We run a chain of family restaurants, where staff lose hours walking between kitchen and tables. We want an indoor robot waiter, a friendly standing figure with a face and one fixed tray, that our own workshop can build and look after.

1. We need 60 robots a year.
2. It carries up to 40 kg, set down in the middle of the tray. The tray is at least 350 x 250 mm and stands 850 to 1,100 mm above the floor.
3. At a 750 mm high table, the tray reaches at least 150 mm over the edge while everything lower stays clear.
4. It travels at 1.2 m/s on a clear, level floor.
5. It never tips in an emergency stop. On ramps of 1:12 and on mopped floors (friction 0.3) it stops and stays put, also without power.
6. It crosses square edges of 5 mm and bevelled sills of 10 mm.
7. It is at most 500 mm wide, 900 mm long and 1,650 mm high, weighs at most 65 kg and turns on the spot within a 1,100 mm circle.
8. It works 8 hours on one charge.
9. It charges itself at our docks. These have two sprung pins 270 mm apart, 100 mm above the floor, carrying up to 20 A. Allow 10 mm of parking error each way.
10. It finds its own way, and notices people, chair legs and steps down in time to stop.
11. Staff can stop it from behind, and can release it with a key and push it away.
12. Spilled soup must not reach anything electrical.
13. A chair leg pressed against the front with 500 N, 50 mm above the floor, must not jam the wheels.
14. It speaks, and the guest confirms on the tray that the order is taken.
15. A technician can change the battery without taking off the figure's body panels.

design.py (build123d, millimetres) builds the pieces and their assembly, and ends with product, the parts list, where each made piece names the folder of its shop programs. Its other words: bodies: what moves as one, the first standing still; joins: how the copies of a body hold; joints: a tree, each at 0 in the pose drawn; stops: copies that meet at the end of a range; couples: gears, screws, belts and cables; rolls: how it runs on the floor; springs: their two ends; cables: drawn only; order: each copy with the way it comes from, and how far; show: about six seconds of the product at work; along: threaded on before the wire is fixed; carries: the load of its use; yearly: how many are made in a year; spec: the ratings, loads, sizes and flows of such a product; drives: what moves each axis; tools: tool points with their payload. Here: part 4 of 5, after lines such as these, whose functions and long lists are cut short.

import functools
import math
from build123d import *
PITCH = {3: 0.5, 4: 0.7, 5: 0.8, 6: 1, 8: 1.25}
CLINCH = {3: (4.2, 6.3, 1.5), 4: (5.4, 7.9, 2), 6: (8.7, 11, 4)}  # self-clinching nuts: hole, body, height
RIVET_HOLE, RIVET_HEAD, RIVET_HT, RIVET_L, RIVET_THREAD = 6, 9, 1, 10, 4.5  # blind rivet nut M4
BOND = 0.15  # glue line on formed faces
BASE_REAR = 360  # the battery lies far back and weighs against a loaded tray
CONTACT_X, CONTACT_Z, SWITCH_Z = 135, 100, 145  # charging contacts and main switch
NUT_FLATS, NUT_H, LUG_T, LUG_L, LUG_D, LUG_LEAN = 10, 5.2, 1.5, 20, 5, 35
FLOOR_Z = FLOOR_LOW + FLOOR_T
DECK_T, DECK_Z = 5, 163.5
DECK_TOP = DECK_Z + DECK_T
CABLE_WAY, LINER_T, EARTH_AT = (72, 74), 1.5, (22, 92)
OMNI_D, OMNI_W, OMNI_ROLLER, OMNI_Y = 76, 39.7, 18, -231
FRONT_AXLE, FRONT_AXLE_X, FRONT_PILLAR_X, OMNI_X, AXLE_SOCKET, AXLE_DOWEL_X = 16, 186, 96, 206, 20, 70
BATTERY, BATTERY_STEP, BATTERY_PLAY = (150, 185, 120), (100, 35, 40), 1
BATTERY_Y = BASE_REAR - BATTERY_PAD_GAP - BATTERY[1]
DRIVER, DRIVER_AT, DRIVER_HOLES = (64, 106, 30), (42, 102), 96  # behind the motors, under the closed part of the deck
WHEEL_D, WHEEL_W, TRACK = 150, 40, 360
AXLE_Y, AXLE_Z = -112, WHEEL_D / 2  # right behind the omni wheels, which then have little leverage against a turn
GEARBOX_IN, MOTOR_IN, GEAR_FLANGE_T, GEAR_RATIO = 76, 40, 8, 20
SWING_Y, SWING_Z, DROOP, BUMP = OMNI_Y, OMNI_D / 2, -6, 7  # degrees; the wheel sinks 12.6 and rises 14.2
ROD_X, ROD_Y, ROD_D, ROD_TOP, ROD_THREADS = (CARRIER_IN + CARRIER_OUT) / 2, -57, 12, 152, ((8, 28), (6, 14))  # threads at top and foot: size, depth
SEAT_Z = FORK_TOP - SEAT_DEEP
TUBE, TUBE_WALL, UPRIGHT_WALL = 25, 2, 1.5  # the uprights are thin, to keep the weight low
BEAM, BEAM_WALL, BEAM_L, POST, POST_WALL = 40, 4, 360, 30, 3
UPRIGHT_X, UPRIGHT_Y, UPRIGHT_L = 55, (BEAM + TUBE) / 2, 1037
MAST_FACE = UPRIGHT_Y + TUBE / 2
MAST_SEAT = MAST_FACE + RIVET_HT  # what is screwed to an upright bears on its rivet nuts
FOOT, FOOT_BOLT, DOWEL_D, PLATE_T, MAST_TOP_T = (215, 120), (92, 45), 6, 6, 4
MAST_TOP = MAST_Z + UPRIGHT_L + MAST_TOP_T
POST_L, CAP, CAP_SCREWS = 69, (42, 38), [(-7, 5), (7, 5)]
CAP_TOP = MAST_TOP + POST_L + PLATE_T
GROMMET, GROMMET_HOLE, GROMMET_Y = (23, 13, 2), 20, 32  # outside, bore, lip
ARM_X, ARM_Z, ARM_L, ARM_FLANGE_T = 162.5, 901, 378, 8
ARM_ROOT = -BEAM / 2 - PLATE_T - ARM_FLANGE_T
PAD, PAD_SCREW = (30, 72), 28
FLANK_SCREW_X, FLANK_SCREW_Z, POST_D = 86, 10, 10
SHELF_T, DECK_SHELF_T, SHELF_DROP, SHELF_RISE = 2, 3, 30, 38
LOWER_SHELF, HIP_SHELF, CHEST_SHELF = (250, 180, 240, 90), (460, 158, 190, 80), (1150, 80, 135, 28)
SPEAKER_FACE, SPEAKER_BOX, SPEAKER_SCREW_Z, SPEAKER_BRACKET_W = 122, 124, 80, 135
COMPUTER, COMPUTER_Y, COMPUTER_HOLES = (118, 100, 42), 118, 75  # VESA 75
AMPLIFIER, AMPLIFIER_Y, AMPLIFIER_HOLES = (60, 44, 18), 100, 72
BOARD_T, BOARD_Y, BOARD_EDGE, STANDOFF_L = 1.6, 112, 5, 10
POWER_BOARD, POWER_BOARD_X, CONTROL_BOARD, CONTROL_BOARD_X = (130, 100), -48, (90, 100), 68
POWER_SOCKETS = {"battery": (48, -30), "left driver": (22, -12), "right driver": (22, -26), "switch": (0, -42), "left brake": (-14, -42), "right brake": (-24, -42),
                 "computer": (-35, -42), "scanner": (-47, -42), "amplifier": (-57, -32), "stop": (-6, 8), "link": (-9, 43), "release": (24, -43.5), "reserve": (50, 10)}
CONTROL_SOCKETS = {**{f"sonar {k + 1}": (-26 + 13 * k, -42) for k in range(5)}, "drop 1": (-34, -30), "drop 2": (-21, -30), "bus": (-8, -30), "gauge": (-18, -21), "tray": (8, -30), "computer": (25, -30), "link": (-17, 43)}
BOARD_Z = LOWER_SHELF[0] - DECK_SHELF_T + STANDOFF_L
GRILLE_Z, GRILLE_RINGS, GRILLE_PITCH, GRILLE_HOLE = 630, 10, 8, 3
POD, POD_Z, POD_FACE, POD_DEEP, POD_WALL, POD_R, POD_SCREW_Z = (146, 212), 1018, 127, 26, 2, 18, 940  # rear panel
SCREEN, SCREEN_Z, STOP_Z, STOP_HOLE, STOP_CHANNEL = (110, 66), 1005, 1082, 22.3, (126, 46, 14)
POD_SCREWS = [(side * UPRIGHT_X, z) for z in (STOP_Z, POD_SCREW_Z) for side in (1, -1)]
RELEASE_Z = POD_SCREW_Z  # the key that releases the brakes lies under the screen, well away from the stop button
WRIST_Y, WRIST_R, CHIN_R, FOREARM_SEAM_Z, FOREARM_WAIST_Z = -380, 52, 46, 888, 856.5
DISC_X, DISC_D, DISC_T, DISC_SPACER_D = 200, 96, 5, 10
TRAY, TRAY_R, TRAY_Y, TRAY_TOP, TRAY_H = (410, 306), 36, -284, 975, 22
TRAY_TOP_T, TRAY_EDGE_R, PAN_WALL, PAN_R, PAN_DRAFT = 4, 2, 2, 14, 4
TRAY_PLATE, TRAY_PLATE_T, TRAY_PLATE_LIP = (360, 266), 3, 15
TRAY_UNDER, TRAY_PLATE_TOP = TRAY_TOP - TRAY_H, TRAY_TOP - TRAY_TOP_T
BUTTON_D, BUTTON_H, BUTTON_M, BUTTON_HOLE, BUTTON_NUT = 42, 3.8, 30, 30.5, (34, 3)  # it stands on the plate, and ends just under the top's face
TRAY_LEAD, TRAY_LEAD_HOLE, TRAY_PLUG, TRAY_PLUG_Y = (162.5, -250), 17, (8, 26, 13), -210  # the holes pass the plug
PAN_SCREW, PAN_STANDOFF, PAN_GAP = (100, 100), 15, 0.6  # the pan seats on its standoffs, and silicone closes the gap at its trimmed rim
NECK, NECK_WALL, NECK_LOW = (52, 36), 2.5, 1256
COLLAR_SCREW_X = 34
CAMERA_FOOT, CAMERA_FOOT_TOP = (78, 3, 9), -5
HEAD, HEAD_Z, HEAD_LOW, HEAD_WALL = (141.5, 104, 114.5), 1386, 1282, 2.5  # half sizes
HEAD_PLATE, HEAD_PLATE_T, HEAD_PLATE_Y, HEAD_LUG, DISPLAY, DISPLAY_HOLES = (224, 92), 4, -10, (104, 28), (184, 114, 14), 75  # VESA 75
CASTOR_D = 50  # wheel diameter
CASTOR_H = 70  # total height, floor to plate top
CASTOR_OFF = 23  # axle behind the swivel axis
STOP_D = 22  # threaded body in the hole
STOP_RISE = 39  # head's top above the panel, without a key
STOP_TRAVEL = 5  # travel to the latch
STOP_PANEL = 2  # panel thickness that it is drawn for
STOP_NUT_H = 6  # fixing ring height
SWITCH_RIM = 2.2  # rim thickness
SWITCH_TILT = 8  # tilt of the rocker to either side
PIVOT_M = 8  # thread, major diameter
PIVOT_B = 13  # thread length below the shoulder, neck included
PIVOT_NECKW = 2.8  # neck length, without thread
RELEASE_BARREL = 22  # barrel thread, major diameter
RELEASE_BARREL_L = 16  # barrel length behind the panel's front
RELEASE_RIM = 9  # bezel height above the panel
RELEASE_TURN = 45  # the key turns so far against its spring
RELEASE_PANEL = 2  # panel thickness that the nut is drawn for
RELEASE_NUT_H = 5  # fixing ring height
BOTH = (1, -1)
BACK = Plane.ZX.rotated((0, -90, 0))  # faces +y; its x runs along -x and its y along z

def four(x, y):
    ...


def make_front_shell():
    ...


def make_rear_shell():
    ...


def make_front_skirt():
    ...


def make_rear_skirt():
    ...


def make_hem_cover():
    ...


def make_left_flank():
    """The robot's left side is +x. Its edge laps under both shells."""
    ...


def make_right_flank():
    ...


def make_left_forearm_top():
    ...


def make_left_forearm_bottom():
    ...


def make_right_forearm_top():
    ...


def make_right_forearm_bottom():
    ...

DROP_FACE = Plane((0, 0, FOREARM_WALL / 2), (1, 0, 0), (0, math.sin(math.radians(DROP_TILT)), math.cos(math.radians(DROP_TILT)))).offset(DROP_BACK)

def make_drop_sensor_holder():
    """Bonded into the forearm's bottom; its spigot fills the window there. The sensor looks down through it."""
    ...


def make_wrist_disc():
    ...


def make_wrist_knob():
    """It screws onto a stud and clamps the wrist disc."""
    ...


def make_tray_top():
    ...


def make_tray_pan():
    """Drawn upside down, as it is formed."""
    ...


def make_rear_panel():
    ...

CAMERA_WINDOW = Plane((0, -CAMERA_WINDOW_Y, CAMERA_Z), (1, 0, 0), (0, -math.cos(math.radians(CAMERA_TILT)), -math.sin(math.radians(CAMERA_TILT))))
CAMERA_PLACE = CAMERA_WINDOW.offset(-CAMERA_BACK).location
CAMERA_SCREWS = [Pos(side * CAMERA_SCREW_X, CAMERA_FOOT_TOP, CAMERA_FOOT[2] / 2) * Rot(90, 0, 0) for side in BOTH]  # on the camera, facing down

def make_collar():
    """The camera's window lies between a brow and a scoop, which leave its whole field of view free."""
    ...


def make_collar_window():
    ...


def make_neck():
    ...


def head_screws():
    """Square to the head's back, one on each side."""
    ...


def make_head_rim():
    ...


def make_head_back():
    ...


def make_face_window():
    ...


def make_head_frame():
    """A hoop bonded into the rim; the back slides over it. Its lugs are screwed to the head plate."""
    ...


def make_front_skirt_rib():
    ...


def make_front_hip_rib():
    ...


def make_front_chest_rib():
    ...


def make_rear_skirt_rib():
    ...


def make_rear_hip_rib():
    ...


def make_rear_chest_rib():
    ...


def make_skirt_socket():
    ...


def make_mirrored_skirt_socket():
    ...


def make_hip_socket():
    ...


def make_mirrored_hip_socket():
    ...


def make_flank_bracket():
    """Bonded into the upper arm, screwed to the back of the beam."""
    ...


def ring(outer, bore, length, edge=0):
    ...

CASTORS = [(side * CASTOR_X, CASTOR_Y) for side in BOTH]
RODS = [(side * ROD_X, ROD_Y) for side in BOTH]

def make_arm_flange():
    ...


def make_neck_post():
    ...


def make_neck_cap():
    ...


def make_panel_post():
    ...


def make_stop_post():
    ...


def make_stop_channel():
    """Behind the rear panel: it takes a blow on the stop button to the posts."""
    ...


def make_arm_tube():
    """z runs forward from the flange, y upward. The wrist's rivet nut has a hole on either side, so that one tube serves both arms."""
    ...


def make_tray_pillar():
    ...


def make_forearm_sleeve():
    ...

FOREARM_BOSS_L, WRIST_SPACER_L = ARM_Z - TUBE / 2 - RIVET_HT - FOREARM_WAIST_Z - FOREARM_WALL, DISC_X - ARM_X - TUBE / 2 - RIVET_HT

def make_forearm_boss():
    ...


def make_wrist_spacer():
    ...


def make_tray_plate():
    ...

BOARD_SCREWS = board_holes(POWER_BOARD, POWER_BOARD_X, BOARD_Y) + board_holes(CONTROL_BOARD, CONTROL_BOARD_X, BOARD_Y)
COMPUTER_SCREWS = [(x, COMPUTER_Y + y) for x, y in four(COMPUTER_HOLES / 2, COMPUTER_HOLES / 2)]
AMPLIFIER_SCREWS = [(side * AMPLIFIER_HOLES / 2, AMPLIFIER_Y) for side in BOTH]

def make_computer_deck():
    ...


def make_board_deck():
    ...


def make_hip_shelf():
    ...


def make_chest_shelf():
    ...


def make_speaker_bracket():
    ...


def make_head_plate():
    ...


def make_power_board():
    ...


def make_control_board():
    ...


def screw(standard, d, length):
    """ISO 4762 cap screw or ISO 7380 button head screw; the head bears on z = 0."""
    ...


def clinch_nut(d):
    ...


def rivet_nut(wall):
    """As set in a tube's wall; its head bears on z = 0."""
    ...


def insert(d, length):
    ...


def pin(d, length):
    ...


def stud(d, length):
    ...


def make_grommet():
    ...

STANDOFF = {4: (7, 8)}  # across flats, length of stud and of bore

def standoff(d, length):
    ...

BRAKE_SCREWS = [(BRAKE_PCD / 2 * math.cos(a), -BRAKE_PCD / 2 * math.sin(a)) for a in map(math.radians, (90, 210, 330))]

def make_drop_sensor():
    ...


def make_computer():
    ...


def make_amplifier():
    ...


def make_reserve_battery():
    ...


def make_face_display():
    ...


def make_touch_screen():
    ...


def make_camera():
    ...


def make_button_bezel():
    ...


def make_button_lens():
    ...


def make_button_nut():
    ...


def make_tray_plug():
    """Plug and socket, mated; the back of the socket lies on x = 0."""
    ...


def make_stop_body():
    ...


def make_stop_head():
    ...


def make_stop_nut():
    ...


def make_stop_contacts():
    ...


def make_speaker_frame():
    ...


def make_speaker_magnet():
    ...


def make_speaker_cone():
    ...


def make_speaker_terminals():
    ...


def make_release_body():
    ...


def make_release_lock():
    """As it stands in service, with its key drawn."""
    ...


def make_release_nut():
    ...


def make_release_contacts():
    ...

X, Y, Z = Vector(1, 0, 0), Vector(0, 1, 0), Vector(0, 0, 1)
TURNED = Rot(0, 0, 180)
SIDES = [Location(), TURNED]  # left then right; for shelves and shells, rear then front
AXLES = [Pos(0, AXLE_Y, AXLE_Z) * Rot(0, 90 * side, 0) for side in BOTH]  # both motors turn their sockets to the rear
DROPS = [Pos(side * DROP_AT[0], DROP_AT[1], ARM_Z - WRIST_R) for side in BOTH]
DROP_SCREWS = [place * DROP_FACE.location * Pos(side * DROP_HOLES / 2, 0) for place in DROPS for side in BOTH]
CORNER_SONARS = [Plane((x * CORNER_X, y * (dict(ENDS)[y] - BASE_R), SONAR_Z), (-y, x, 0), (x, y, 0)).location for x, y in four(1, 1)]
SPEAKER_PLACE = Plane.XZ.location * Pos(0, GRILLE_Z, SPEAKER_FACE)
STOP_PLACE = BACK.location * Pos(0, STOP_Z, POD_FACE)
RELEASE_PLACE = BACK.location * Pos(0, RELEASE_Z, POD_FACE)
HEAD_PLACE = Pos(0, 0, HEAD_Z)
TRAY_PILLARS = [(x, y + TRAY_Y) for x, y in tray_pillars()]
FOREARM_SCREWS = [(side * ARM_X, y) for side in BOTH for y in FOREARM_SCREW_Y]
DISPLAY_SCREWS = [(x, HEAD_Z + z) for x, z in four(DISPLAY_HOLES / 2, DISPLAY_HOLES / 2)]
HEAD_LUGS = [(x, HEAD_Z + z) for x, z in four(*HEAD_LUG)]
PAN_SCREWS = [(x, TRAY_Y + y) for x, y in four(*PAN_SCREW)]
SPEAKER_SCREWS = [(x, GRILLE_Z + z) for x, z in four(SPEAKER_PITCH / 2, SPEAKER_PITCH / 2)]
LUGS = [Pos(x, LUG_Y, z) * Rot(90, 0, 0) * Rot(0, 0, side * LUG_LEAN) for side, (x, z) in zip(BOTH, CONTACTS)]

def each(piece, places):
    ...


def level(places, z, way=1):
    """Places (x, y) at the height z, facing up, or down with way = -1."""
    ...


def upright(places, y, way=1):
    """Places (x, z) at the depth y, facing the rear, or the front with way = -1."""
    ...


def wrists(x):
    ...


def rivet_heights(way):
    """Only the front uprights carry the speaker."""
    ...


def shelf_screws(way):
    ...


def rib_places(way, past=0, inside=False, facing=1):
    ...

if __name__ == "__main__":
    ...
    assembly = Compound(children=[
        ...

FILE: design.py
        Pos(0, GROMMET_Y, MAST_TOP - MAST_TOP_T / 2) * make_grommet(),  # Grommet-1
        Pos(0, 0, MAST_TOP) * make_neck_post(),  # Neck post-1
        Pos(0, 0, CAP_TOP - PLATE_T) * make_neck_cap(),  # Neck cap-1
        TURNED * make_computer_deck(),  # Computer deck-1
        make_board_deck(),  # Board deck-1
        *each(make_hip_shelf(), SIDES),  # Hip shelf
        *each(make_chest_shelf(), SIDES),  # Chest shelf
        *each(screw(7380, 4, 16), shelf_screws(-1) + shelf_screws(1)),  # Shelf screw
        *each(clinch_nut(4), rib_places(1, inside=True, facing=-1)),  # Shelf nut

        Pos(0, -COMPUTER_Y, LOWER_SHELF[0]) * make_computer(),  # Computer-1
        *each(screw(7380, 4, 8), level([(x, -y) for x, y in COMPUTER_SCREWS], LOWER_SHELF[0] - DECK_SHELF_T, -1)),  # Computer screw
        *each(ring(CLINCH[3][0], 3, STANDOFF_L), level(BOARD_SCREWS, LOWER_SHELF[0] - DECK_SHELF_T)),  # Board standoff
        Pos(POWER_BOARD_X, BOARD_Y, BOARD_Z) * make_power_board(),  # Power board-1
        Pos(CONTROL_BOARD_X, BOARD_Y, BOARD_Z) * make_control_board(),  # Control board-1
        *each(screw(7380, 3, 6), level(BOARD_SCREWS, BOARD_Z + BOARD_T)),  # Board screw
        Pos(0, -AMPLIFIER_Y, HIP_SHELF[0]) * make_amplifier(),  # Amplifier-1
        *each(clinch_nut(3), level([(x, -y) for x, y in AMPLIFIER_SCREWS], HIP_SHELF[0] - SHELF_T, -1)),  # Amplifier nut
        *each(screw(7380, 3, 6), level([(x, -y) for x, y in AMPLIFIER_SCREWS], HIP_SHELF[0] + 2)),  # Amplifier screw
        Pos(0, AMPLIFIER_Y, HIP_SHELF[0]) * make_reserve_battery(),  # Reserve battery-1
        *each(clinch_nut(3), level(AMPLIFIER_SCREWS, HIP_SHELF[0] - SHELF_T, -1)),  # Reserve nut
        *each(screw(7380, 3, 6), level(AMPLIFIER_SCREWS, HIP_SHELF[0] + 2)),  # Reserve screw
        Pos(0, 0, GRILLE_Z) * TURNED * make_speaker_bracket(),  # Speaker bracket-1
        *each(screw(7380, 4, 16), upright([(x, GRILLE_Z + z) for x, z in four(UPRIGHT_X, SPEAKER_SCREW_Z)], -MAST_SEAT - SHELF_T, -1)),  # Speaker bracket screw
        SPEAKER_PLACE * make_speaker_frame(),  # Speaker frame-1
        SPEAKER_PLACE * make_speaker_magnet(),  # Speaker magnet-1
        SPEAKER_PLACE * make_speaker_cone(),  # Speaker cone-1
        SPEAKER_PLACE * make_speaker_terminals(),  # Speaker terminals-1
        *each(clinch_nut(4), upright(SPEAKER_SCREWS, SHELF_T - SPEAKER_FACE)),  # Speaker nut
        *each(screw(7380, 4, 6), upright(SPEAKER_SCREWS, -SPEAKER_FACE - 0.8, -1)),  # Speaker screw

        make_left_flank(),  # Left flank-1
        make_right_flank(),  # Right flank-1
        *each(make_flank_bracket(), [Pos(0, 0, ARM_Z) * Rot(0, turn, 0) for turn in (0, 180)]),  # Flank bracket
        *each(screw(7380, 4, 8), upright([(x, ARM_Z + z) for x, z in four(FLANK_SCREW_X, FLANK_SCREW_Z)], BEAM / 2 + 4)),  # Flank screw
        TURNED * make_front_shell(),  # Front shell-1
        TURNED * make_front_skirt(),  # Front skirt-1
        TURNED * make_hem_cover(),  # Hem cover-1
        TURNED * make_front_skirt_rib(),  # Front skirt rib-1
        TURNED * make_front_hip_rib(),  # Front hip rib-1
        TURNED * make_front_chest_rib(),  # Front chest rib-1
        *each(insert(4, 8), rib_places(-1)),  # Rib insert
        *each(screw(4762, 4, 10), rib_places(-1, inside=True)),  # Front rib screw
        make_rear_shell(),  # Rear shell-1
        make_rear_skirt(),  # Rear skirt-1
        make_rear_skirt_rib(),  # Rear skirt rib-1
        make_rear_hip_rib(),  # Rear hip rib-1
        make_rear_chest_rib(),  # Rear chest rib-1
        *each(screw(7380, 4, 10), rib_places(1, past=4)),  # Rear rib screw
        *each(make_skirt_socket(), SIDES),  # Skirt socket
        *each(make_mirrored_skirt_socket(), SIDES),  # Mirrored skirt socket
        *each(make_hip_socket(), SIDES),  # Hip socket
        *each(make_mirrored_hip_socket(), SIDES),  # Mirrored hip socket
        *each(make_stop_post(), upright(POD_SCREWS[:2], MAST_FACE)),  # Stop post
        *each(make_panel_post(), upright(POD_SCREWS[2:], MAST_FACE)),  # Panel post
        BACK.location * Pos(0, STOP_Z, POD_FACE - POD_WALL) * make_stop_channel(),  # Stop channel-1
        BACK.location * Pos(0, POD_Z, POD_FACE - POD_DEEP) * make_rear_panel(),  # Rear panel-1
        *each(screw(7380, 4, 10), upright(POD_SCREWS, POD_FACE)),  # Panel screw
        BACK.location * Pos(0, SCREEN_Z, POD_FACE - POD_WALL - 0.1) * make_touch_screen(),  # Touch screen-1
        STOP_PLACE * make_stop_body(),  # Stop button body-1
        STOP_PLACE * make_stop_head(),  # Stop button head-1
        STOP_PLACE * Pos(0, 0, STOP_PANEL - POD_WALL - SHELF_T) * make_stop_nut(),  # Stop button nut-1
        STOP_PLACE * make_stop_contacts(),  # Stop button contacts-1
        RELEASE_PLACE * make_release_body(),  # Release switch body-1
        RELEASE_PLACE * make_release_lock(),  # Release switch lock-1
        RELEASE_PLACE * make_release_nut(),  # Release switch nut-1
        RELEASE_PLACE * make_release_contacts(),  # Release switch contacts-1

        *each(make_arm_flange(), upright([(side * ARM_X, ARM_Z) for side in BOTH], ARM_ROOT + ARM_FLANGE_T, -1)),  # Arm flange
        *each(make_arm_tube(), upright([(side * ARM_X, ARM_Z) for side in BOTH], ARM_ROOT, -1)),  # Arm tube
        *each(screw(4762, 6, 16), upright([(x, ARM_Z + z) for x, z in four(ARM_X, PAD_SCREW)], ARM_ROOT, -1)),  # Arm screw
        make_left_forearm_top(),  # Left forearm top-1
        make_right_forearm_top(),  # Right forearm top-1
        make_left_forearm_bottom(),  # Left forearm bottom-1
        make_right_forearm_bottom(),  # Right forearm bottom-1
        *each(make_forearm_sleeve(), level(TRAY_PILLARS, ARM_Z + TUBE / 2)),  # Forearm sleeve
        *each(rivet_nut(TUBE_WALL), level(FOREARM_SCREWS, ARM_Z - TUBE / 2, -1) + wrists(ARM_X + TUBE / 2)),  # Arm nut
        *each(make_forearm_boss(), level(FOREARM_SCREWS, ARM_Z - TUBE / 2 - RIVET_HT, -1)),  # Forearm boss
        *each(screw(7380, 4, 45), level(FOREARM_SCREWS, FOREARM_WAIST_Z, -1)),  # Forearm screw
        *each(make_drop_sensor_holder(), DROPS),  # Drop sensor holder
        *each(insert(3, 6), DROP_SCREWS),  # Drop sensor insert
        *each(make_drop_sensor(), [place * DROP_FACE.location for place in DROPS]),  # Drop sensor
        *each(screw(4762, 3, 8), [place * Pos(0, 0, 3) for place in DROP_SCREWS]),  # Drop sensor screw
        *each(make_wrist_spacer(), wrists(DISC_X - WRIST_SPACER_L)),  # Wrist spacer
        *each(make_wrist_disc(), wrists(DISC_X)),  # Wrist disc
        *each(stud(4, 50), wrists(DISC_X + DISC_T + 8)),  # Wrist stud
        *each(insert(4, 8), [place * Rot(180, 0, 0) for place in wrists(DISC_X + DISC_T)]),  # Knob insert
        *each(make_wrist_knob(), wrists(DISC_X + DISC_T)),  # Wrist knob
        Pos(0, TRAY_Y, TRAY_PLATE_TOP) * make_tray_top(),  # Tray top-1
        Pos(0, TRAY_Y, TRAY_PLATE_TOP) * make_tray_plate(),  # Tray plate-1
        Pos(0, TRAY_Y, TRAY_PLATE_TOP - PAN_GAP) * Rot(0, 180, 0) * make_tray_pan(),  # Tray pan-1
        *each(ring(CLINCH[3][0], 3, PAN_STANDOFF), level(PAN_SCREWS, TRAY_PLATE_TOP, -1)),  # Pan standoff
        *each(screw(7380, 3, 6), level(PAN_SCREWS, TRAY_PLATE_TOP - PAN_STANDOFF - PAN_WALL, -1)),  # Pan screw
        *each(pin(6, 16), level(TRAY_PILLARS, TRAY_PLATE_TOP, -1)),  # Tray stud
        *each(make_tray_pillar(), level(TRAY_PILLARS, ARM_Z + TUBE / 2)),  # Tray pillar
        *each(screw(4762, 6, 16), level(TRAY_PILLARS, ARM_Z + TUBE / 2 - TUBE_WALL, -1)),  # Tray screw
        Pos(0, TRAY_Y, TRAY_PLATE_TOP) * make_button_bezel(),  # Tray button-1
        Pos(0, TRAY_Y, TRAY_PLATE_TOP) * make_button_lens(),  # Tray button lens-1
        Pos(0, TRAY_Y, TRAY_PLATE_TOP - TRAY_PLATE_T) * make_button_nut(),  # Tray button nut-1
        Pos(ARM_X - TUBE / 2, TRAY_PLUG_Y, ARM_Z - TRAY_PLUG[2] + 3) * make_tray_plug(),  # Tray plug-1

        CAMERA_PLACE * make_camera(),  # Camera-1
        *each(insert(3, 6), [CAMERA_PLACE * place for place in CAMERA_SCREWS]),  # Camera insert
        *each(screw(7380, 3, 8), [CAMERA_PLACE * place * Pos(0, 0, CAMERA_FOOT[1]) for place in CAMERA_SCREWS]),  # Camera screw
        make_collar(),  # Collar-1
        CAMERA_WINDOW.location * make_collar_window(),  # Collar window-1
        *each(screw(4762, 4, 10), level([(side * COLLAR_SCREW_X, 0) for side in BOTH], MAST_TOP + 5)),  # Collar screw
        Pos(0, 0, NECK_LOW) * make_neck(),  # Neck-1
        HEAD_PLACE * make_head_plate(),  # Head plate-1
        *each(screw(4762, 4, 10), level(CAP_SCREWS, CAP_TOP + HEAD_PLATE_T)),  # Head plate screw
        *each(standoff(4, 10), upright(DISPLAY_SCREWS, HEAD_PLATE_Y - HEAD_PLATE_T - 10)),  # Display standoff
        BACK.location * Pos(0, HEAD_Z, HEAD_PLATE_Y - HEAD_PLATE_T - 10) * make_face_display(),  # Face display-1
        *each(screw(7380, 4, 10), upright(DISPLAY_SCREWS, HEAD_PLATE_Y)),  # Display screw
        HEAD_PLACE * TURNED * make_head_rim(),  # Head rim-1
        HEAD_PLACE * TURNED * make_face_window(),  # Face window-1
        HEAD_PLACE * make_head_frame(),  # Head frame-1
        *each(insert(3, 6), upright(HEAD_LUGS, HEAD_PLATE_Y - HEAD_PLATE_T) + [HEAD_PLACE * p.offset(-HEAD_WALL - BOND).location for p in head_screws()]),  # Head insert
        *each(screw(7380, 3, 10), upright(HEAD_LUGS, HEAD_PLATE_Y)),  # Lug screw
        *each(screw(7380, 3, 8), [HEAD_PLACE * p.location for p in head_screws()]),  # Head screw
        HEAD_PLACE * make_head_back(),  # Head back-1
    ])


WHITE, ORANGE, SILVER = "#eeeef2 paint", "#f06a10 paint", "#b9babe paint"
STEEL, SHEET, ALLOY, BAR = "mild steel S235", "steel DC01", "aluminium 5052-H32", "aluminium 6061-T6"
MADE = [
    (STEEL, "zinc steel", "Bottom plate, Castor bracket, Counterweight"),
    ("steel C45", "zinc steel", "Front axle"),
    (STEEL, WHITE, "Cover strap"),
    (STEEL, "dark grey paint", "Mast foot, Upright, Beam, Arm pad, Mast top, Neck post, Neck cap, Panel post, Stop post, Skirt stay, Hip stay, Arm flange, Arm tube"),
    (SHEET, WHITE, "Rear top, Rear wall, Rear upstand, Battery lid"),
    (ALLOY, WHITE, "Front top, Front wall, Front upstand"),
    (SHEET, "black paint", "Battery bay"),
    (ALLOY, "aluminium", "Deck, Computer deck, Board deck, Hip shelf, Chest shelf, Speaker bracket, Stop channel, Head plate, Tray plate"),
    (BAR, "aluminium", "Short pillar, Front pillar, Long pillar, Carrier, Spring cap, Bearing housing, Wheel rim, Tray pillar, Wrist spacer"),
    ("steel C45", "bright steel", "Wheel shaft"),
    ("free-cutting steel 11SMnPb30", "bright steel", "Inner spacer, Outer spacer, Pivot hub"),
    ("free-cutting steel 11SMnPb30", "zinc steel", "Wheel cap"),
    ("stainless steel 303", "stainless steel", "Guide rod"),
    ("spring steel", "blackened steel", "Suspension spring"),
    ("rubber NBR", "black rubber", "Buffer"),
    ("brass C360", "nickel", "Charging contact"),
    ("acetal (POM)", "black plastic", "Contact insulator"),
    ("ABS", "#eeeef2 plastic", "Front shell, Rear shell, Front skirt, Rear skirt, Rear panel, Tray top, Tray pan, Wrist disc, Forearm sleeve, Forearm boss"),
    ("ABS", ORANGE, "Left flank, Right flank, Left forearm top, Right forearm top, Left forearm bottom, Right forearm bottom, Wrist knob"),
    ("ABS", SILVER, "Head rim, Head back"),
    ("acrylic", "#060608 plastic", "Face window, Collar window"),
    ("PA12", ORANGE, "Collar, Neck"),
    ("PA12", WHITE, "Hem cover"),
    ("PA12", "black paint", "Scanner well"),
    ("PA12", "black plastic", "Front sonar holder, Corner sonar holder, Drop sensor holder, Cable liner"),
    ("PA12", "grey plastic", "Skirt socket, Mirrored skirt socket, Hip socket, Mirrored hip socket"),
    ("PA12", "grey plastic", "Flank bracket, Head frame, Front skirt rib, Front hip rib, Front chest rib, Rear skirt rib, Rear hip rib, Rear chest rib"),
    ("FR4", "green plastic", "Power board, Control board"),
]
STANDARD = {  # in the base and at the arms, screws go in with medium threadlocker; the charging contacts stay dry
    "ISO7380 M3x6": "Well screw, Board screw, Amplifier screw, Reserve screw, Pan screw",
    "ISO7380 M3x8": "Scanner screw, Head screw, Camera screw",
    "ISO7380 M3x10": "Lug screw",
    "ISO7380 M4x6": "Lid screw, Strap screw, Speaker screw, Earth screw",
    "ISO7380 M4x8": "Cover screw, Top screw, Computer screw, Flank screw",
    "ISO7380 M4x10": "Rear rib screw, Panel screw, Display screw",
    "ISO7380 M4x16": "Shelf screw, Speaker bracket screw",
    "ISO7380 M4x45": "Forearm screw",
    "ISO7380 M5x8": "Bay screw",
    "ISO7380 M6x10": "Castor screw",
    "ISO7380 M6x16": "Short pillar screw, Rod screw, Deck screw",
    "ISO7380 M6x25": "Bracket screw",
    "ISO7380 M6x35": "Front pillar screw",
    "ISO7380 M8x20": "Long pillar screw",
    "ISO7380 M8x30": "Spring cap screw",
    "ISO10642 M6x16": "Wheel screw",
    "ISO4762 M3x8": "Drop sensor screw",
    "ISO4762 M3x30": "Brake screw",
    "ISO4762 M4x8": "Driver screw",
    "ISO4762 M4x10": "Front rib screw, Collar screw, Head plate screw",
    "ISO4762 M5x16": "Housing screw, Gearbox screw",
    "ISO4762 M6x16": "Arm screw, Tray screw",
    "ROD M4x50": "Wrist stud",
    "ISO4762 M8x25": "Mast screw",
    "ISO2338 6x10": "Dowel",
    "CLINCH M3": "Amplifier nut, Reserve nut",
    "CLINCH M4": "Lid nut, Shelf nut, Speaker nut",
    "CLINCH M6": "Castor nut",
    "STANDOFF M3x10": "Board standoff",
    "STANDOFF M3x15": "Pan standoff",
    "STANDOFF M4x22": "Cover standoff",
    "STUD M6x16": "Tray stud",
    "INSERT M3x6": "Head insert, Well insert, Camera insert, Drop sensor insert",
    "INSERT M4x8": "Rib insert, Knob insert",
    "BEARING 6202": "Bearing outer ring, Bearing inner ring",
}


def thread(d, start, end, male=False):
    return {"male": male, "d": d, "pitch": PITCH.get(d, 1.5), "from": start, "to": end}


def unit(name, material, finish, grams, threads=()):
    return {"bought": name, "material": material, "finish": finish, "grams": grams, **({"threads": list(threads)} if threads else {})}


def hexagon(d, length):
    flats, stud = STANDOFF[d]
    return unit(f"male-female hexagon standoff M{d} x {length} + {stud}, {flats} across flats, brass", "brass", "brass", round(0.00736 * flats ** 2 * length, 1),
                [thread(d, (0, 0, -1.5 * PITCH[d]), (0, 0, -stud), True), thread(d, (0, 0, length), (0, 0, length - stud))])


GEARMOTOR = "flat brushless servo motor 24 V 100 W, 0.32 N m, 3060 rpm, Hall sensors, with 20:1 planetary gearbox, flange 60, hollow keyed output 14"
CASTOR = "swivel castor, top plate 60 x 60, 50 x 20 nylon, 50 kg"
BRAKE = "spring-applied brake 0.2 N m, 24 V, bore 6, 46 x 25"  # 107 N at the tyres: it stops a full tray on a 1:12 ramp, which a stronger one would bring nearer to tipping
ENCODER = "optical kit encoder 1000 lines, 5 V, bore 6, adhesive mount"
SPEAKER = "full-range loudspeaker 102 x 102 x 37, 4 ohm, 15 W"
STOP = "emergency stop button 22 mm, 40 mm head, twist release, 2 NC"
SWITCH = "rectangular rocker switch 31 x 25, cut-out 28.5 x 22, 2-pole changeover, 16 A"
BUTTON = "flat capacitive touch button 30 mm, green light, 5 V, sealed, with a 4-way plug on its lead"  # a bead of silicone closes the gap round it
RELEASE = "key switch 22 mm, spring return, key withdrawn at rest, 2 NO, 24 V 3 A"
RIVET_NUT = {**unit("blind rivet nut M4, flat head, sheet 0.5-3, steel", "zinc steel", "zinc steel", 1.4, [thread(4, (0, 0, RIVET_THREAD - RIVET_L), (0, 0, -RIVET_L))]), "set": True}
UNITS = {
    "Upright nut": RIVET_NUT,
    "Arm nut": RIVET_NUT,
    "Omni wheel": unit("double-row omni wheel 76 x 40, ten polyurethane rollers, flanged bronze bushes bore 10, 50 kg", "aluminium", "dark grey steel", 230),
    "Shoulder screw": unit("shoulder screw 10 x 60, M8, ISO 7379, 12.9", "alloy steel 12.9", "blackened steel", 51.2, [thread(PIVOT_M, (0, 0, -PIVOT_NECKW), (0, 0, -PIVOT_B), True)]),
    "Release switch body": unit(RELEASE, "PA6", "black plastic", 12, [thread(RELEASE_BARREL, (0, 0, -RELEASE_PANEL), (0, 0, -RELEASE_BARREL_L), True)]),
    "Release switch lock": unit(RELEASE, "nickel brass", "nickel", 18),
    "Release switch nut": unit(RELEASE, "PA6", "grey plastic", 2.5, [thread(RELEASE_BARREL, (0, 0, -RELEASE_PANEL), (0, 0, -RELEASE_PANEL - RELEASE_NUT_H))]),
    "Release switch contacts": unit(RELEASE, "PA6", "grey plastic", 30),
    "Seam seal": unit("self-adhesive closed-cell EPDM foam strip 165 x 12 x 3", "foam", "black foam", 0.8),
    "Battery pad": unit("self-adhesive EPDM foam pad 100 x 16 x 4.5", "foam", "black foam", 1),
    "Castor plate": unit(CASTOR, "zinc steel", "zinc steel", 86),
    "Castor fork": unit(CASTOR, "zinc steel", "zinc steel", 93),
    "Castor wheel": unit(CASTOR, "PA6", "grey plastic", 33),
    "Gearbox case": unit(GEARMOTOR, "aluminium", "black paint", 520),
    "Gearbox output": unit(GEARMOTOR, "steel", "bright steel", 150),
    "Motor stator": unit(GEARMOTOR, "steel", "black paint", 400, [thread(3, (x, y, MOTOR_IN), (x, y, MOTOR_IN + 8)) for x, y in BRAKE_SCREWS]),
    "Motor rotor": unit(GEARMOTOR, "steel", "bright steel", 130),
    "Brake body": unit(BRAKE, STEEL, "zinc steel", 148),
    "Brake plate": unit(BRAKE, STEEL, "grey steel", 29),
    "Brake rotor": unit(BRAKE, "steel hub, aluminium disc with linings", "black linings", 13),
    "Encoder body": unit(ENCODER, "PC", "black plastic", 9),
    "Encoder disc": unit(ENCODER, "aluminium", "aluminium", 2),
    "Tyre": unit("polyurethane tyre 150 x 40, bore 126, 80 Shore A, 120 kg", "polyurethane", "dark grey rubber", 240),
    "Pivot bush": unit("flanged composite bush 15 x 17 x 12, flange 23", "mild steel strip with sintered bronze and PTFE lining", "tin-plated steel", 5.9),
    "Pivot shim": unit("shim ring DIN 988 15 x 21 x 1", "steel", "bright steel", 1.3),
    "Pivot circlip": unit("shaft circlip DIN 471 15 x 1, groove 14.3 x 1.1", "spring steel", "blackened spring steel", 0.7),
    "Circlip": unit("bore circlip DIN 472 35 x 1.5, groove 37 x 1.6", "spring steel", "blackened spring steel", 3.3),
    "Key": unit("parallel key DIN6885 A 5 x 5 x 16, steel C45", "steel C45", "bright steel", 2.9),
    "Grommet": unit("rubber grommet for a 20 mm hole in 4 mm plate, bore 13", "rubber", "black rubber", 2.2),
    "Contact washer": unit("nylon washer M6, 24 x 1.5", "PA6", "white plastic", 0.7),
    "Backing washer": unit("large or penny washer ISO7093 M6, 18 x 1.6, zinc steel", "mild steel", "zinc steel", 2.8),
    "Lock washer": unit("spring lock washer M6, DIN 127 B, 6.1 x 11.8 x 1.6", "spring steel", "zinc steel", 0.8),
    "Contact nut": unit("hexagon nut M6, ISO 4032, brass", "brass", "brass", 2.6, [thread(6, (0, 0, 0), (0, 0, NUT_H))]),
    "Contact lug": unit("bare ring terminal 4 mm2, M6", "copper, tinned", "tin", 2),
    "Display standoff": hexagon(4, 10),
    "Battery": unit("lithium iron phosphate battery pack 25.6 V 30 Ah, 30 A, with protection board, thermistor, coulomb-counting gauge on isolated RS-485 and a charge port, fused at 20 A, that is dead until docked", "ABS", "blue plastic", 6300),
    "Motor driver": unit("brushless servo driver 24 V, 6 A, 15 A peak, RS-485, Hall and encoder inputs", "aluminium", "black paint", 240),
    "Drop sensor": unit("infrared time-of-flight drop sensor, 4 m, 5 V 20 mA", "ABS", "black plastic", 6),
    "Ultrasonic module": unit("ultrasonic range module 40 kHz, two 16 mm transducers, 5 V 15 mA", "FR4", "black plastic", 10),
    "Laser scanner": unit("laser scanner 270 degrees, 10 m, 12 V 3.6 W, Ethernet", "PC", "black plastic", 160),
    "Computer": unit("fanless computer with Wi-Fi, 12 V 15 W, VESA 75", "aluminium", "dark grey paint", 650, [thread(4, (x, y, 0), (x, y, 8)) for x, y in four(COMPUTER_HOLES / 2, COMPUTER_HOLES / 2)]),
    "Amplifier": unit("audio amplifier module 12 V, 10 W into 4 ohm, 1 W mean", "aluminium", "black paint", 60),
    "Reserve battery": unit("nickel-metal hydride battery pack 24 V 0.8 Ah, 20 AAA cells with low self-discharge, in a case with two lugs, fused at 2 A", "ABS", "black plastic", 280),
    "Face display": unit("8 inch display, USB-C, 5 V 3 W, VESA 75", "ABS", "black plastic", 280, [thread(4, (x, y, 0), (x, y, -10)) for x, y in four(DISPLAY_HOLES / 2, DISPLAY_HOLES / 2)]),
    "Touch screen": unit("5 inch touch screen, USB-C, 5 V 2 W, adhesive bezel", "glass", "black plastic", 130),
    "Camera": unit("depth camera 87 x 58 degrees, USB, 5 V 2 W", "aluminium", "black paint", 25),
    "Tray button": unit(BUTTON, "stainless steel", "dark grey steel", 25, [thread(BUTTON_M, (0, 0, 0), (0, 0, -9), True)]),
    "Tray button nut": unit(BUTTON, "nickel brass", "nickel", 7, [thread(BUTTON_M, (0, 0, 0), (0, 0, -BUTTON_NUT[1]))]),
    "Tray plug": unit("4-way wire-to-wire connector, 2.5 mm pitch, keyed and latching, 3 A, adhesive mount", "PA6", "black plastic", 2),
    "Tray button lens": unit(BUTTON, "PC", "#6fcf9f plastic", 3),
    "Speaker frame": unit(SPEAKER, "zinc steel", "zinc steel", 167),
    "Speaker magnet": unit(SPEAKER, "hard ferrite", "black ferrite", 99),
    "Speaker cone": {**unit(SPEAKER, "paper", "black paper", 5.2), "flexible": True},
    "Speaker terminals": unit(SPEAKER, "tinned brass on fibre board", "tin", 0.5),
    "Stop button body": unit(STOP, "PA6", "yellow plastic", 14, [thread(STOP_D, (0, 0, -13), (0, 0, -0.5), True)]),
    "Stop button head": unit(STOP, "PA6", "red plastic", 14),
    "Stop button nut": unit(STOP, "PA6", "grey plastic", 4, [thread(STOP_D, (0, 0, -STOP_PANEL - STOP_NUT_H), (0, 0, -STOP_PANEL))]),
    "Stop button contacts": unit(STOP, "PA6", "grey plastic", 28),
    "Main switch": unit(SWITCH, "PA6", "black plastic", 10.9),
    "Main switch rocker": unit(SWITCH, "PA6", "black plastic", 3.6),
}


def c(names, *numbers):
    """The copies with those numbers of each piece named; the first copy if no number is given."""
    return [f"{name}-{k}" for name in names.split(", ") for k in numbers or (1,)]


def n(names, last, first=1):
    return c(names, *range(first, last + 1))


def put(way, travel, *copies):
    return {"put": [name for some in copies for name in some], "from": list(way), "travel": travel}


def aside(name, way, travel, *steps):
    """A group that is built on the bench, and the step that puts it in."""
    first, *rest = steps
    return [{"group": name, "steps": [{"put": first}, *rest]}, put(way, travel, ["@" + name])]


def joined(how, first, second):
    """Each of the first copies to its share of the second."""
    return [[name, second[k * len(second) // len(first)], how] for k, name in enumerate(first)]


def castor_steps(k):
    return aside(f"castor {k}", Z, 100, c("Castor bracket", k), put(Z, 8, n("Castor nut", 4 * k, 4 * k - 3)), put(Z, 30, c("Short pillar", k)), put(-Z, 20, c("Short pillar screw", k)),
                 put(-Z, 30, c("Castor plate, Castor fork, Castor wheel", k)), put(-Z, 12, n("Castor screw", 4 * k, 4 * k - 3)))


def drive_steps(k):
    out, keyway, a, b = X if k == 1 else -X, Plane(AXLES[k - 1]).x_dir, 2 * k - 1, 2 * k
    rings = "Bearing outer ring, Bearing inner ring"
    spindle = aside(f"spindle {k}", out, 90, c("Wheel shaft", k), put(keyway, 10, c("Key", a)), put(out, 60, c(rings, a)), put(out, 50, c("Inner spacer", a), c("Outer spacer", k)), put(out, 45, c(rings, b)),
                    put(out, 70, c("Bearing housing", k)), put(-out, 50, c("Circlip", k)), put(out, 30, c("Inner spacer", b)), put(keyway, 10, c("Key", b)))
    wheel = aside(f"wheel {k}", out, 60, c("Wheel rim", k), put(out, 55, c("Tyre", k)))
    motor = aside(f"motor {k}", -out, 40, c("Gearbox case, Gearbox output, Motor stator, Motor rotor", k), put(-out, 40, c("Brake body, Brake plate, Brake rotor", k)),
                  put(-out, 35, n("Brake screw", 3 * k, 3 * k - 2)), put(-out, 15, c("Encoder body, Encoder disc", k)))
    drive = aside(f"drive {k}", out, 170, c("Carrier", k), put(-out, 25, c("Pivot hub", k)), put(out, 14, c("Pivot bush", k)), put(-out, 14, c("Pivot bush", k + 2)),
                  *spindle, put(out, 20, n("Housing screw", 4 * k, 4 * k - 3)), *motor, put(-out, 20, n("Gearbox screw", 4 * k, 4 * k - 3)),
                  *wheel, put(out, 10, c("Wheel cap", k)), put(out, 20, c("Wheel screw", k)))
    return [put(out, 80, c("Pivot shim", k)), *drive, put(out, 35, c("Pivot shim", k + 2)), put(out, 35, c("Pivot circlip", k)), put(out, 50, c("Omni wheel", k)), put(out, 78, c("Shoulder screw", k)),
            *aside(f"rod {k}", Y, 35, c("Guide rod", k), put(-Z, 15, c("Buffer", k + 2))), put(-Z, 20, c("Rod screw", k)),
            put(Z, 90, c("Suspension spring", k)), put(Z, 12, c("Spring cap", k)), put(Z, 34, c("Spring cap screw", k))]


def sonar_steps(k):
    way = Plane(CORNER_SONARS[k - 1]).z_dir
    return [put(-way, 30, c("Corner sonar holder", k)), put(-way, 20, c("Ultrasonic module", k))]


def arm_steps(k):
    side = ("Left", "Right")[k - 1]
    return [*aside(f"arm {k}", -Y, 90, c("Arm flange", k), put(-Y, 20, c("Arm tube", k)), put(-Z, 14, c("Arm nut", 2 * k - 1, 2 * k)), put(X if k == 1 else -X, 14, c("Arm nut", 4 + k))),
            put(-Y, 20, c("Arm screw", 2 * k - 1, 2 * k)),
            *aside(f"forearm {k}", -Y, 420, c(f"{side} forearm top"), put(-Z, 70, c("Forearm sleeve", 2 * k - 1, 2 * k)))]


def underarm_steps(k):
    side, pair, back = ("Left", "Right")[k - 1], (2 * k - 1, 2 * k), DROP_FACE.z_dir
    sensor = aside(f"drop sensor {k}", Z, 45, c("Drop sensor holder", k), put(back, 10, c("Drop sensor insert", *pair)), put(back, 10, c("Drop sensor", k)), put(back, 12, c("Drop sensor screw", *pair)))
    return aside(f"underarm {k}", -Z, 50, c(f"{side} forearm bottom"), put(Z, 40, c("Forearm boss", *pair)), *sensor)


def wrist_steps(k):
    out = X if k == 1 else -X
    return [put(out, 55, c("Wrist stud", k)), put(out, 45, c("Wrist spacer", k)), put(out, 18, c("Wrist disc", k)), *aside(f"knob {k}", out, 12, c("Wrist knob", k), put(-out, 12, c("Knob insert", k)))]


ORDER = [
    {"put": c("Bottom plate")},
    put(Z, 40, n("Motor driver", 2), c("Battery bay")), put(Z, 12, n("Driver screw, Bay screw", 4)),
    *castor_steps(1), *castor_steps(2), put(Z, 60, n("Counterweight", 2)), put(-Z, 28, n("Bracket screw", 4)),
    put(Z, 15, c("Dowel", 3, 4)), put(Z, 30, c("Front axle")), put(Z, 30, n("Front pillar", 2)), put(-Z, 38, n("Front pillar screw", 2)),
    *drive_steps(1), *drive_steps(2),
    put(Z, 30, n("Long pillar", 6)), put(-Z, 22, n("Long pillar screw", 6)),
    *aside("deck", Z, 30, c("Deck"), put(Z, 15, n("Dowel", 2)), put(-Z, 26, n("Cover standoff", 4)), put(-Z, 10, c("Earth screw"), n("Buffer", 2))), put(Z, 22, n("Deck screw", 4), c("Long pillar screw", 7, 8)),
    *aside("mast", Z, 30, c("Mast foot"), put(Z, 20, n("Upright", 4)), put(Z, 360, c("Beam")), put(-Y, 20, n("Arm pad", 2)), put(Z, 20, c("Mast top")), put(Z, 20, c("Neck post")), put(Z, 20, c("Neck cap")),
           put(Y, 20, n("Stop post, Panel post", 2)), put(X, 20, c("Skirt stay, Hip stay")), put(-X, 20, c("Skirt stay, Hip stay", 2)),
           put(Y, 14, n("Upright nut", 3), n("Upright nut", 11, 9)), put(-Y, 14, n("Upright nut", 8, 4), n("Upright nut", 16, 12))),
    put(Z, 30, n("Mast screw", 4)), put(Z, 12, c("Grommet")), {"put": c("Cable liner"), "path": [(0, 0, 20), (0, 120, 0)]},
    *aside("front cover", -Y, 300, c("Front top"), put(-Z, 20, c("Front wall")), put(Z, 20, c("Front upstand")),
           *aside("well", -Z, 160, c("Scanner well"), put(Z, 10, n("Well insert", 4))), put(Z, 10, n("Well screw", 2)), put(Z, 40, c("Laser scanner")), put(Z, 12, n("Scanner screw", 2)),
           *sonar_steps(2), *sonar_steps(4), put(Y, 20, c("Front sonar holder")), put(Y, 20, c("Ultrasonic module", 5))),
    *aside("rear cover", Y, 390, c("Rear top"), put(-Z, 20, c("Rear wall")), put(Z, 20, c("Rear upstand")), put(-Y, 30, n("Cover strap", 4)),
           put(-Y, 10, n("Lid nut", 4), n("Seam seal", 2)), *sonar_steps(1), *sonar_steps(3),
           put(Y, 10, n("Contact insulator", 2)), put(Y, 26, n("Charging contact", 2)),
           *[put(-Y, 22, copies) for copies in (n("Contact washer", 2), n("Backing washer", 2), n("Contact nut", 2), n("Contact lug", 2), n("Lock washer", 2), c("Contact nut", 3, 4))],
           put(Y, 35, c("Main switch, Main switch rocker"))),
    put(Z, 14, n("Top screw", 4)), put(-Y, 12, c("Cover screw", 1, 2)), put(Y, 12, c("Cover screw", 3, 4)), put(X, 10, c("Strap screw", 1, 2)), put(-X, 10, c("Strap screw", 3, 4)),
    *aside("computer", -Y, 40, c("Computer deck"), put(Z, 50, c("Computer")), put(-Z, 12, n("Computer screw", 4))),
    *aside("amplifier", -Y, 40, c("Hip shelf", 2), put(-Z, 8, n("Amplifier nut", 2)), put(Z, 30, c("Amplifier")), put(Z, 10, n("Amplifier screw", 2))),
    put(-Y, 40, c("Chest shelf", 2)), put(-Y, 20, n("Shelf screw", 6)),
    *aside("speaker", -Y, 40, c("Speaker bracket"), put(Y, 8, n("Speaker nut", 4)), put(-Y, 45, c("Speaker frame, Speaker magnet, Speaker cone, Speaker terminals")), put(-Y, 10, n("Speaker screw", 4))),
    put(-Y, 20, n("Speaker bracket screw", 4)),
    *aside("collar", Z, 100, c("Collar"), put(CAMERA_WINDOW.z_dir, 14, c("Collar window")), put(-CAMERA_WINDOW.y_dir, 10, n("Camera insert", 2)), put(-CAMERA_WINDOW.z_dir, 20, c("Camera")),
           put(-CAMERA_WINDOW.y_dir, 12, n("Camera screw", 2))), put(Z, 14, n("Collar screw", 2)), put(Z, 45, c("Neck")),
    *aside("left flank", X, 120, c("Left flank"), put(-X, 120, c("Flank bracket", 1))), *aside("right flank", -X, 120, c("Right flank"), put(X, 120, c("Flank bracket", 2))), put(Y, 12, n("Flank screw", 4)),
    *aside("front skirt", -Y, 230, c("Front skirt"), *aside("skirt rib", Y, 60, c("Front skirt rib"), put(Y, 12, c("Rib insert", 1, 2))), put(-Y, 20, c("Hem cover")),
           put(Y, 60, c("Skirt socket, Mirrored skirt socket", 2))), put(Y, 14, n("Front rib screw", 2)),
    *aside("front shell", -Y, 230, c("Front shell"), put(Y, 60, c("Front hip rib, Front chest rib"), c("Hip socket, Mirrored hip socket", 2)), put(Y, 12, n("Rib insert", 6, 3))), put(Y, 14, n("Front rib screw", 6, 3)),
    *arm_steps(1), *arm_steps(2),
    *aside("tray", Z, 70, c("Tray plate"), put(Z, 20, n("Tray stud, Pan standoff", 4)), put(-Z, 20, n("Tray pillar", 4)), put(Z, 20, c("Tray top")), put(Z, 20, c("Tray button, Tray button lens")),
           put(-Z, 15, c("Tray button nut")), put(-Z, 70, c("Tray pan")), put(-Z, 10, n("Pan screw", 4))),
    put(-Z, 45, n("Tray screw", 4)), put(-Z, 30, c("Tray plug")), *underarm_steps(1), *underarm_steps(2), put(-Z, 48, n("Forearm screw", 4)),
    *wrist_steps(1), *wrist_steps(2),
    *aside("display", Z, 30, c("Face display"), put(Y, 12, n("Display standoff", 4)), put(Y, 20, c("Head plate")), put(Y, 12, n("Display screw", 4))), put(Z, 12, n("Head plate screw", 2)),
    *aside("face", -Y, 80, c("Head rim"), put(Y, 70, c("Face window")),
           *aside("hoop", Y, 40, c("Head frame"), put(Y, 10, n("Head insert", 4)), *[put(p.z_dir, 10, c("Head insert", k)) for k, p in zip((5, 6), head_screws())])),
    put(Y, 12, n("Lug screw", 4)), put(Y, 50, c("Head back")), *[put(p.z_dir, 12, c("Head screw", k)) for k, p in enumerate(head_screws(), 1)],
    *aside("boards", Y, 40, c("Board deck"), put(-Y, 8, c("Shelf nut", 1, 2)), put(-Z, 14, n("Board standoff", 8)), put(Z, 50, c("Power board, Control board")), put(Z, 10, n("Board screw", 8))),
    *aside("rear hip shelf", Y, 40, c("Hip shelf", 1), put(-Y, 8, c("Shelf nut", 3, 4)), put(-Z, 8, n("Reserve nut", 2)), put(Z, 30, c("Reserve battery")), put(Z, 10, n("Reserve screw", 2))), *aside("rear chest shelf", Y, 40, c("Chest shelf", 1), put(-Y, 8, c("Shelf nut", 5, 6))), put(Y, 20, n("Shelf screw", 12, 7)),
    *aside("rear panel", Y, 60, c("Rear panel"), put(-Y, 30, c("Touch screen, Stop channel")), put(Y, 20, c("Stop button body, Stop button head")), put(-Y, 20, c("Stop button nut")), put(-Y, 20, c("Stop button contacts")),
           put(Y, 20, c("Release switch body, Release switch lock")), put(-Y, 20, c("Release switch nut")), put(-Y, 20, c("Release switch contacts"))),
    put(Y, 12, n("Panel screw", 4)),
    *aside("rear shell", Y, 230, c("Rear shell"), put(-Y, 60, c("Rear hip rib, Rear chest rib, Hip socket, Mirrored hip socket"))),
    *aside("rear skirt", Y, 230, c("Rear skirt"), put(-Y, 60, c("Rear skirt rib, Skirt socket, Mirrored skirt socket"))), put(Y, 40, n("Rear rib screw", 6)),
    put(Y, 200, c("Battery")), *aside("lid", Y, 15, c("Battery lid"), put(-Y, 10, c("Battery pad"))), put(Y, 10, n("Lid screw", 4)),
]

JOINS = [
    # MAG welds; the cover's seams are TIG welded and ground flush
    *joined("weld", c("Front wall, Rear wall"), c("Front top, Rear top")), *joined("weld", c("Front upstand, Rear upstand"), c("Front top, Rear top")), *joined("weld", n("Cover strap", 4), c("Rear wall")),
    *[join for part in ("Skirt stay", "Hip stay") for join in joined("weld", n("Upright", 4), n(part, 2))],
    *[join for part in ("Mast foot", "Beam", "Mast top") for join in joined("weld", n("Upright", 4), c(part))],
    *joined("weld", n("Stop post, Panel post", 2), c("Upright", 1, 3) * 2), *joined("weld", n("Arm pad", 2), c("Beam")), *joined("weld", c("Mast top, Neck cap"), c("Neck post")), *joined("weld", n("Arm tube", 2), n("Arm flange", 2)),
    *joined("press", n("Pivot hub", 2), n("Carrier", 2)), *joined("press", n("Pivot bush", 4), n("Pivot hub", 2) * 2),
    *joined("press", n("Bearing inner ring", 4), n("Wheel shaft", 2)),
    *joined("press", n("Encoder disc", 2), n("Motor rotor", 2)),
    *joined("press", n("Dowel", 4), c("Deck, Bottom plate")), *joined("press", n("Lid nut", 4), c("Rear wall")),
    *joined("press", n("Shelf nut", 6), c("Board deck, Hip shelf, Chest shelf")), *joined("press", n("Amplifier nut", 2), c("Hip shelf", 2)), *joined("press", n("Reserve nut", 2), c("Hip shelf")),
    *joined("press", n("Speaker nut", 4), c("Speaker bracket")), *joined("press", n("Board standoff", 8), c("Board deck")), *joined("press", n("Tray stud, Pan standoff", 4), c("Tray plate")),
    *joined("press", n("Castor nut", 8), n("Castor bracket", 2)), *joined("press", n("Cover standoff", 4), c("Deck")),

    *joined("press", n("Rib insert", 6), c("Front skirt rib, Front hip rib, Front chest rib")), *joined("press", n("Head insert", 6), c("Head frame")), *joined("press", n("Knob insert", 2), n("Wrist knob", 2)),
    *joined("press", n("Well insert", 4), c("Scanner well")), *joined("press", n("Camera insert", 2), c("Collar")), *joined("press", n("Drop sensor insert", 4), n("Drop sensor holder", 2)),
    *joined("stake", n("Upright nut", 16), [f"Upright-{k}" for k, (_, way) in enumerate(four(1, 1), 1) for _ in rivet_heights(way)]), *joined("stake", n("Arm nut", 6), c("Arm tube", 1, 1, 2, 2, 1, 2)),
    *joined("snap", n("Circlip", 2), n("Bearing housing", 2)), *joined("snap", n("Pivot circlip", 2), c("Front axle")),
    ["Hem cover-1", "Front skirt-1", "snap"], ["Main switch-1", "Rear wall-1", "snap"], ["Grommet-1", "Mast top-1", "snap"],
    *joined("glue", n("Tyre", 2), n("Wheel rim", 2)), *joined("glue", n("Encoder body", 2), n("Brake body", 2)),
    *joined("glue", n("Buffer", 2), c("Deck")), *joined("glue", c("Buffer", 3, 4), n("Guide rod", 2)),
    *joined("glue", n("Corner sonar holder", 4), c("Rear wall, Front wall") * 2), ["Front sonar holder-1", "Front wall-1", "glue"],
    *joined("glue", n("Ultrasonic module", 5), n("Corner sonar holder", 4) + c("Front sonar holder")),
    *joined("glue", c("Front skirt rib, Front hip rib, Front chest rib, Rear skirt rib, Rear hip rib, Rear chest rib"), c("Front skirt, Front shell, Front shell, Rear skirt, Rear shell, Rear shell")),
    *joined("glue", n("Flank bracket", 2), c("Left flank, Right flank")), *joined("glue", n("Forearm sleeve", 4), c("Left forearm top, Right forearm top")),
    *joined("glue", n("Skirt socket, Mirrored skirt socket", 2), c("Rear skirt, Front skirt") * 2), *joined("glue", n("Hip socket, Mirrored hip socket", 2), c("Rear shell, Front shell") * 2),
    *joined("glue", n("Seam seal", 2), c("Rear upstand")), ["Battery pad-1", "Battery lid-1", "glue"], ["Cable liner-1", "Mast foot-1", "glue"],
    *joined("glue", n("Forearm boss", 4), c("Left forearm bottom, Right forearm bottom")), *joined("glue", n("Drop sensor holder", 2), c("Left forearm bottom, Right forearm bottom")),
    ["Tray plate-1", "Tray top-1", "glue"], ["Tray plug-1", "Arm tube-1", "glue"],  # the plate over its whole face
    *joined("glue", c("Collar window, Neck"), c("Collar")),
    *joined("glue", c("Face window, Head frame"), c("Head rim")), ["Touch screen-1", "Rear panel-1", "glue"],
]

BODIES, JOINTS, STOPS, COUPLES, SPRINGS, DRIVES = {"frame": c("Bottom plate")}, [], [], [], [], []
for k, (name, side) in enumerate((("left", 1), ("right", -1)), 1):
    a, b, axle = 2 * k - 1, 2 * k, {"at": (side * TRACK / 2, AXLE_Y, AXLE_Z), "axis": (1, 0, 0)}
    BODIES[f"{name} carrier"] = (c("Carrier, Pivot hub, Bearing housing, Outer spacer, Circlip, Gearbox case, Motor stator, Brake body, Brake plate, Encoder body", k) + c("Pivot bush", k, k + 2)
                                 + c("Bearing outer ring", a, b) + n("Housing screw, Gearbox screw", 4 * k, 4 * k - 3) + n("Brake screw", 3 * k, 3 * k - 2))
    BODIES[f"{name} wheel"] = c("Wheel shaft, Wheel rim, Tyre, Wheel cap, Wheel screw, Gearbox output", k) + c("Bearing inner ring, Inner spacer, Key", a, b)
    BODIES[f"{name} rotor"] = c("Motor rotor, Brake rotor, Encoder disc", k)
    JOINTS += [{"name": f"{name} suspension", "type": "hinge", "on": "frame", "moves": f"{name} carrier", "at": (side * ROD_X, SWING_Y, SWING_Z), "axis": (1, 0, 0), "range": (DROOP, BUMP)},
               *[{"name": f"{name} {part}", "type": "hinge", "on": f"{name} carrier", "moves": f"{name} {part}", **axle} for part in ("wheel", "rotor")]]
    STOPS += [{"joint": f"{name} suspension", "at": at, "between": c("Carrier", k) + c("Buffer", j)} for at, j in ((BUMP, k), (DROOP, k + 2))]
    COUPLES += [{"follows": f"{name} rotor", "drive": f"{name} wheel", "ratio": GEAR_RATIO, "between": c("Motor rotor, Gearbox output", k), "unit": True}]
    SPRINGS += [{"copy": f"Suspension spring-{k}", "from": ("frame", (*RODS[k - 1], ROD_TOP)), "to": (f"{name} carrier", (*RODS[k - 1], SEAT_Z))}]
    BODIES[f"{name} omni wheel"] = c("Omni wheel", k)
    JOINTS += [{"name": f"{name} omni wheel", "type": "hinge", "on": "frame", "moves": f"{name} omni wheel", "at": (side * OMNI_X, OMNI_Y, OMNI_D / 2), "axis": (1, 0, 0)}]
    DRIVES += [{"joint": f"{name} wheel", "by": c("Motor stator, Motor rotor", k), "rated": 6, "peak": 12, "speed": 918, "brake": True}]  # 0.32 N m x 20 x 0.94; 153 rpm, 1.2 m/s
for k, (x, y) in enumerate(CASTORS, 1):
    BODIES[f"castor fork {k}"], BODIES[f"castor wheel {k}"] = c("Castor fork", k), c("Castor wheel", k)
    JOINTS += [{"name": f"castor swivel {k}", "type": "hinge", "on": "frame", "moves": f"castor fork {k}", "at": (x, y, CASTOR_H), "axis": (0, 0, 1)},
               {"name": f"castor wheel {k}", "type": "hinge", "on": f"castor fork {k}", "moves": f"castor wheel {k}", "at": (x, y + CASTOR_OFF, CASTOR_D / 2), "axis": (1, 0, 0)}]
BODIES.update({"stop head": c("Stop button head"), "rocker": c("Main switch rocker"), "release": c("Release switch lock")})
JOINTS += [{"name": "stop button", "type": "slide", "on": "frame", "moves": "stop head", "at": (0, POD_FACE + STOP_RISE, STOP_Z), "axis": (0, -1, 0), "range": (0, STOP_TRAVEL)},
           {"name": "brake release", "type": "hinge", "on": "frame", "moves": "release", "at": (0, POD_FACE + RELEASE_RIM, RELEASE_Z), "axis": (0, -1, 0), "range": (0, RELEASE_TURN)},
           {"name": "main switch", "type": "hinge", "on": "frame", "moves": "rocker", "at": (CONTACT_X, BASE_REAR + SWITCH_RIM / 2, SWITCH_Z), "axis": (0, 0, 1), "range": (0, 2 * SWITCH_TILT)}]

# Wiring
# Battery: 25.6 V, 30 Ah, 30 A. It is charged through the two contacts; its load lead goes to the power board and a 25 A fuse.
#   Its gauge counts the charge in and out, and reports it and the charging current on RS-485. At 20 % the robot docks; at 8 % it parks and turns the 12 V off, so that the rest is kept for the brake release.
# Drive rail: 25.6 V, 21 A peak, through two relays in series, one for each contact of the stop button. It feeds
#   each motor driver (10.5 A peak, 2.5 mm2), which reaches its motor (phases and Hall sensors) and its encoder by a cable each.
#   A resistor behind the second contact charges the drivers before the relays close. The point between the relays is read at each start: it is live if either has welded.
# Logic rail: 25.6 V, 3 A, through a 5 A fuse and the main switch. It feeds both contacts of the stop button, and two converters on the power board:
#   12 V, 5 A for computer, laser scanner and amplifier, which draw 3.2 A at most; 5 V, 1 A for the control board.
# Brakes: 0.3 A each, behind a 1.1 A resettable fuse. The stop button's first contact feeds them and its second switches their return, so that either closes them
#   without the controller; the motors cannot feed them.
# Brake release: a key with two contacts, fed only by the main switch's off contact, so that it is dead while the robot runs. While it is held, staff can push the robot.
#   The controller reads the key and the brakes' return, and doesn't drive if either sticks. With the battery flat, the reserve battery feeds the key through a diode
#   and a relay that the logic rail holds open; the power board tops it up at the dock. With both flat the brakes slip at 110 N, pushed at the base.
# Control board: five ultrasonic modules, two drop sensors, the tray button, RS-485 to both drivers and to the battery's gauge, USB to the computer; it enables relays and brakes, and reads both stop contacts.
#   The drop sensors' beams meet the floor 13 inside the front wheels' tracks and 1170 ahead of them; the brakes stop the robot from 1.2 m/s in 600, or 700 on a wet floor. It reverses only onto its dock.
# Only leads that may be swapped have like plugs.
# Computer: Ethernet to the scanner, USB with power to face display, touch screen and camera, audio to the amplifier, which drives the speaker.
# The battery's minus meets the frame at one place, a plated mounting hole of the power board; a lead from that screw bridges the mast's paint to the chassis.
# The harness is tied to each shelf's flange; ties and the boards' plugs are not drawn
CABLES = []
BOARD_TOP, PORT_Y, PORT_Z = BOARD_Z + BOARD_T, COMPUTER[1] / 2 - COMPUTER_Y, LOWER_SHELF[0] + 14
AMPLIFIER_PORT = (AMPLIFIER[1] / 2 - AMPLIFIER_Y, HIP_SHELF[0] + 10)
TERMINAL_Y, TERMINAL_Z = DRIVER_AT[1] - 31, FLOOR_Z + DRIVER[2] + 8


def cable(d, colour, *points, start="frame"):
    """A point is (x, y, z), or (point, direction) where the cable's direction is set; start is the body that carries its first end."""
    stations = [[tuple(v) for v in p] if len(p) == 2 else [tuple(p)] for p in points]
    CABLES.append({"d": d, "finish": f"{colour} rubber", "through": [[start if k == 0 else "frame", *station] for k, station in enumerate(stations)]})


def socket(board, name):
    x, y = (POWER_SOCKETS if board == "power" else CONTROL_SOCKETS)[name]
    return Vector(x + (POWER_BOARD_X if board == "power" else CONTROL_BOARD_X), y + BOARD_Y, BOARD_TOP)


def onto(board, name, x, high, pin=(0, 0)):
    """Between the rear uprights at x, and down into a socket, pin beside its middle."""
    end = socket(board, name) + Vector(pin)
    return [(x, MAST_FACE + 3, high - 4), ((x + end.X) / 2, (MAST_FACE + 20 + end.Y) / 2, high + 4), ((end.X, end.Y, high - 24), -Z), (end, -Z)]


def from_base(board, name, x, y, high, pin=(0, 0)):
    """Up through deck and mast foot at (x, y)."""
    return [((x, y, DECK_TOP + 12), Z), ((x, y, high - 50), Z), *onto(board, name, x, high, pin)]


def from_above(board, name, x, y, high, pin=(0, 0)):
    return [((x, y, high + 50), -Z), *onto(board, name, x, high + 10, pin)]


def into_computer(x, y):
    return [((x, y, PORT_Z + 70), -Z), ((x, PORT_Y + 10, PORT_Z), -Y), ((x, PORT_Y, PORT_Z), -Y)]


PLUG_Y, PLUG_Z, OVER_PACK = BATTERY_Y + BATTERY[1] - BATTERY_STEP[1] / 2 + 3, FLOOR_Z + BATTERY[2] - BATTERY_STEP[2] + 6, DECK_Z - 5.2
cable(8, "red", ((0, PLUG_Y, PLUG_Z), Z), ((0, PLUG_Y, OVER_PACK - 26), Z), ((0, PLUG_Y - 26, OVER_PACK), -Y), ((0, BATTERY_Y - 10, OVER_PACK), -Y), ((0, 45, 149), -Y), ((0, 14, DECK_TOP + 12), Z),
      ((0, 14, 275), Z), ((0, 48, 318), Y), (socket("power", "battery") + Z * 22, -Z), (socket("power", "battery"), -Z))
cable(4, "grey", ((-15, PLUG_Y, PLUG_Z), Z), ((-15, PLUG_Y, OVER_PACK - 26), Z), ((-15, PLUG_Y - 26, OVER_PACK), -Y), ((-15, BATTERY_Y - 10, OVER_PACK), -Y), (-8, 100, 142), (14, 48, 140),
      *from_base("control", "gauge", 18, 26, 300))
cable(2.5, "green", ((BOARD_SCREWS[1][0], BOARD_SCREWS[1][1] - 2.5, BOARD_TOP + 1.3), -Y), (11, 40, BOARD_TOP), ((10, 26, 230), -Z), ((10, 26, DECK_TOP), -Z), (14, 46, 152),
      ((EARTH_AT[0], EARTH_AT[1] - 3.5, DECK_Z - 1.4), Y))
for side, colour, lug in zip(BOTH, ("red", "black"), LUGS):
    end = Plane(lug * Pos(0, LUG_L, LUG_D / 2 - 0.2))
    cable(3.5, colour, (end.origin, end.y_dir), ((side * 114.5, PLUG_Y + 4, 146), Z), ((side * 98, PLUG_Y + 2, 162), -side * X), ((side * 54, PLUG_Y, 162), -side * X),
          ((side * 32, PLUG_Y, 138), -Z), ((side * 32, PLUG_Y, PLUG_Z), -Z))
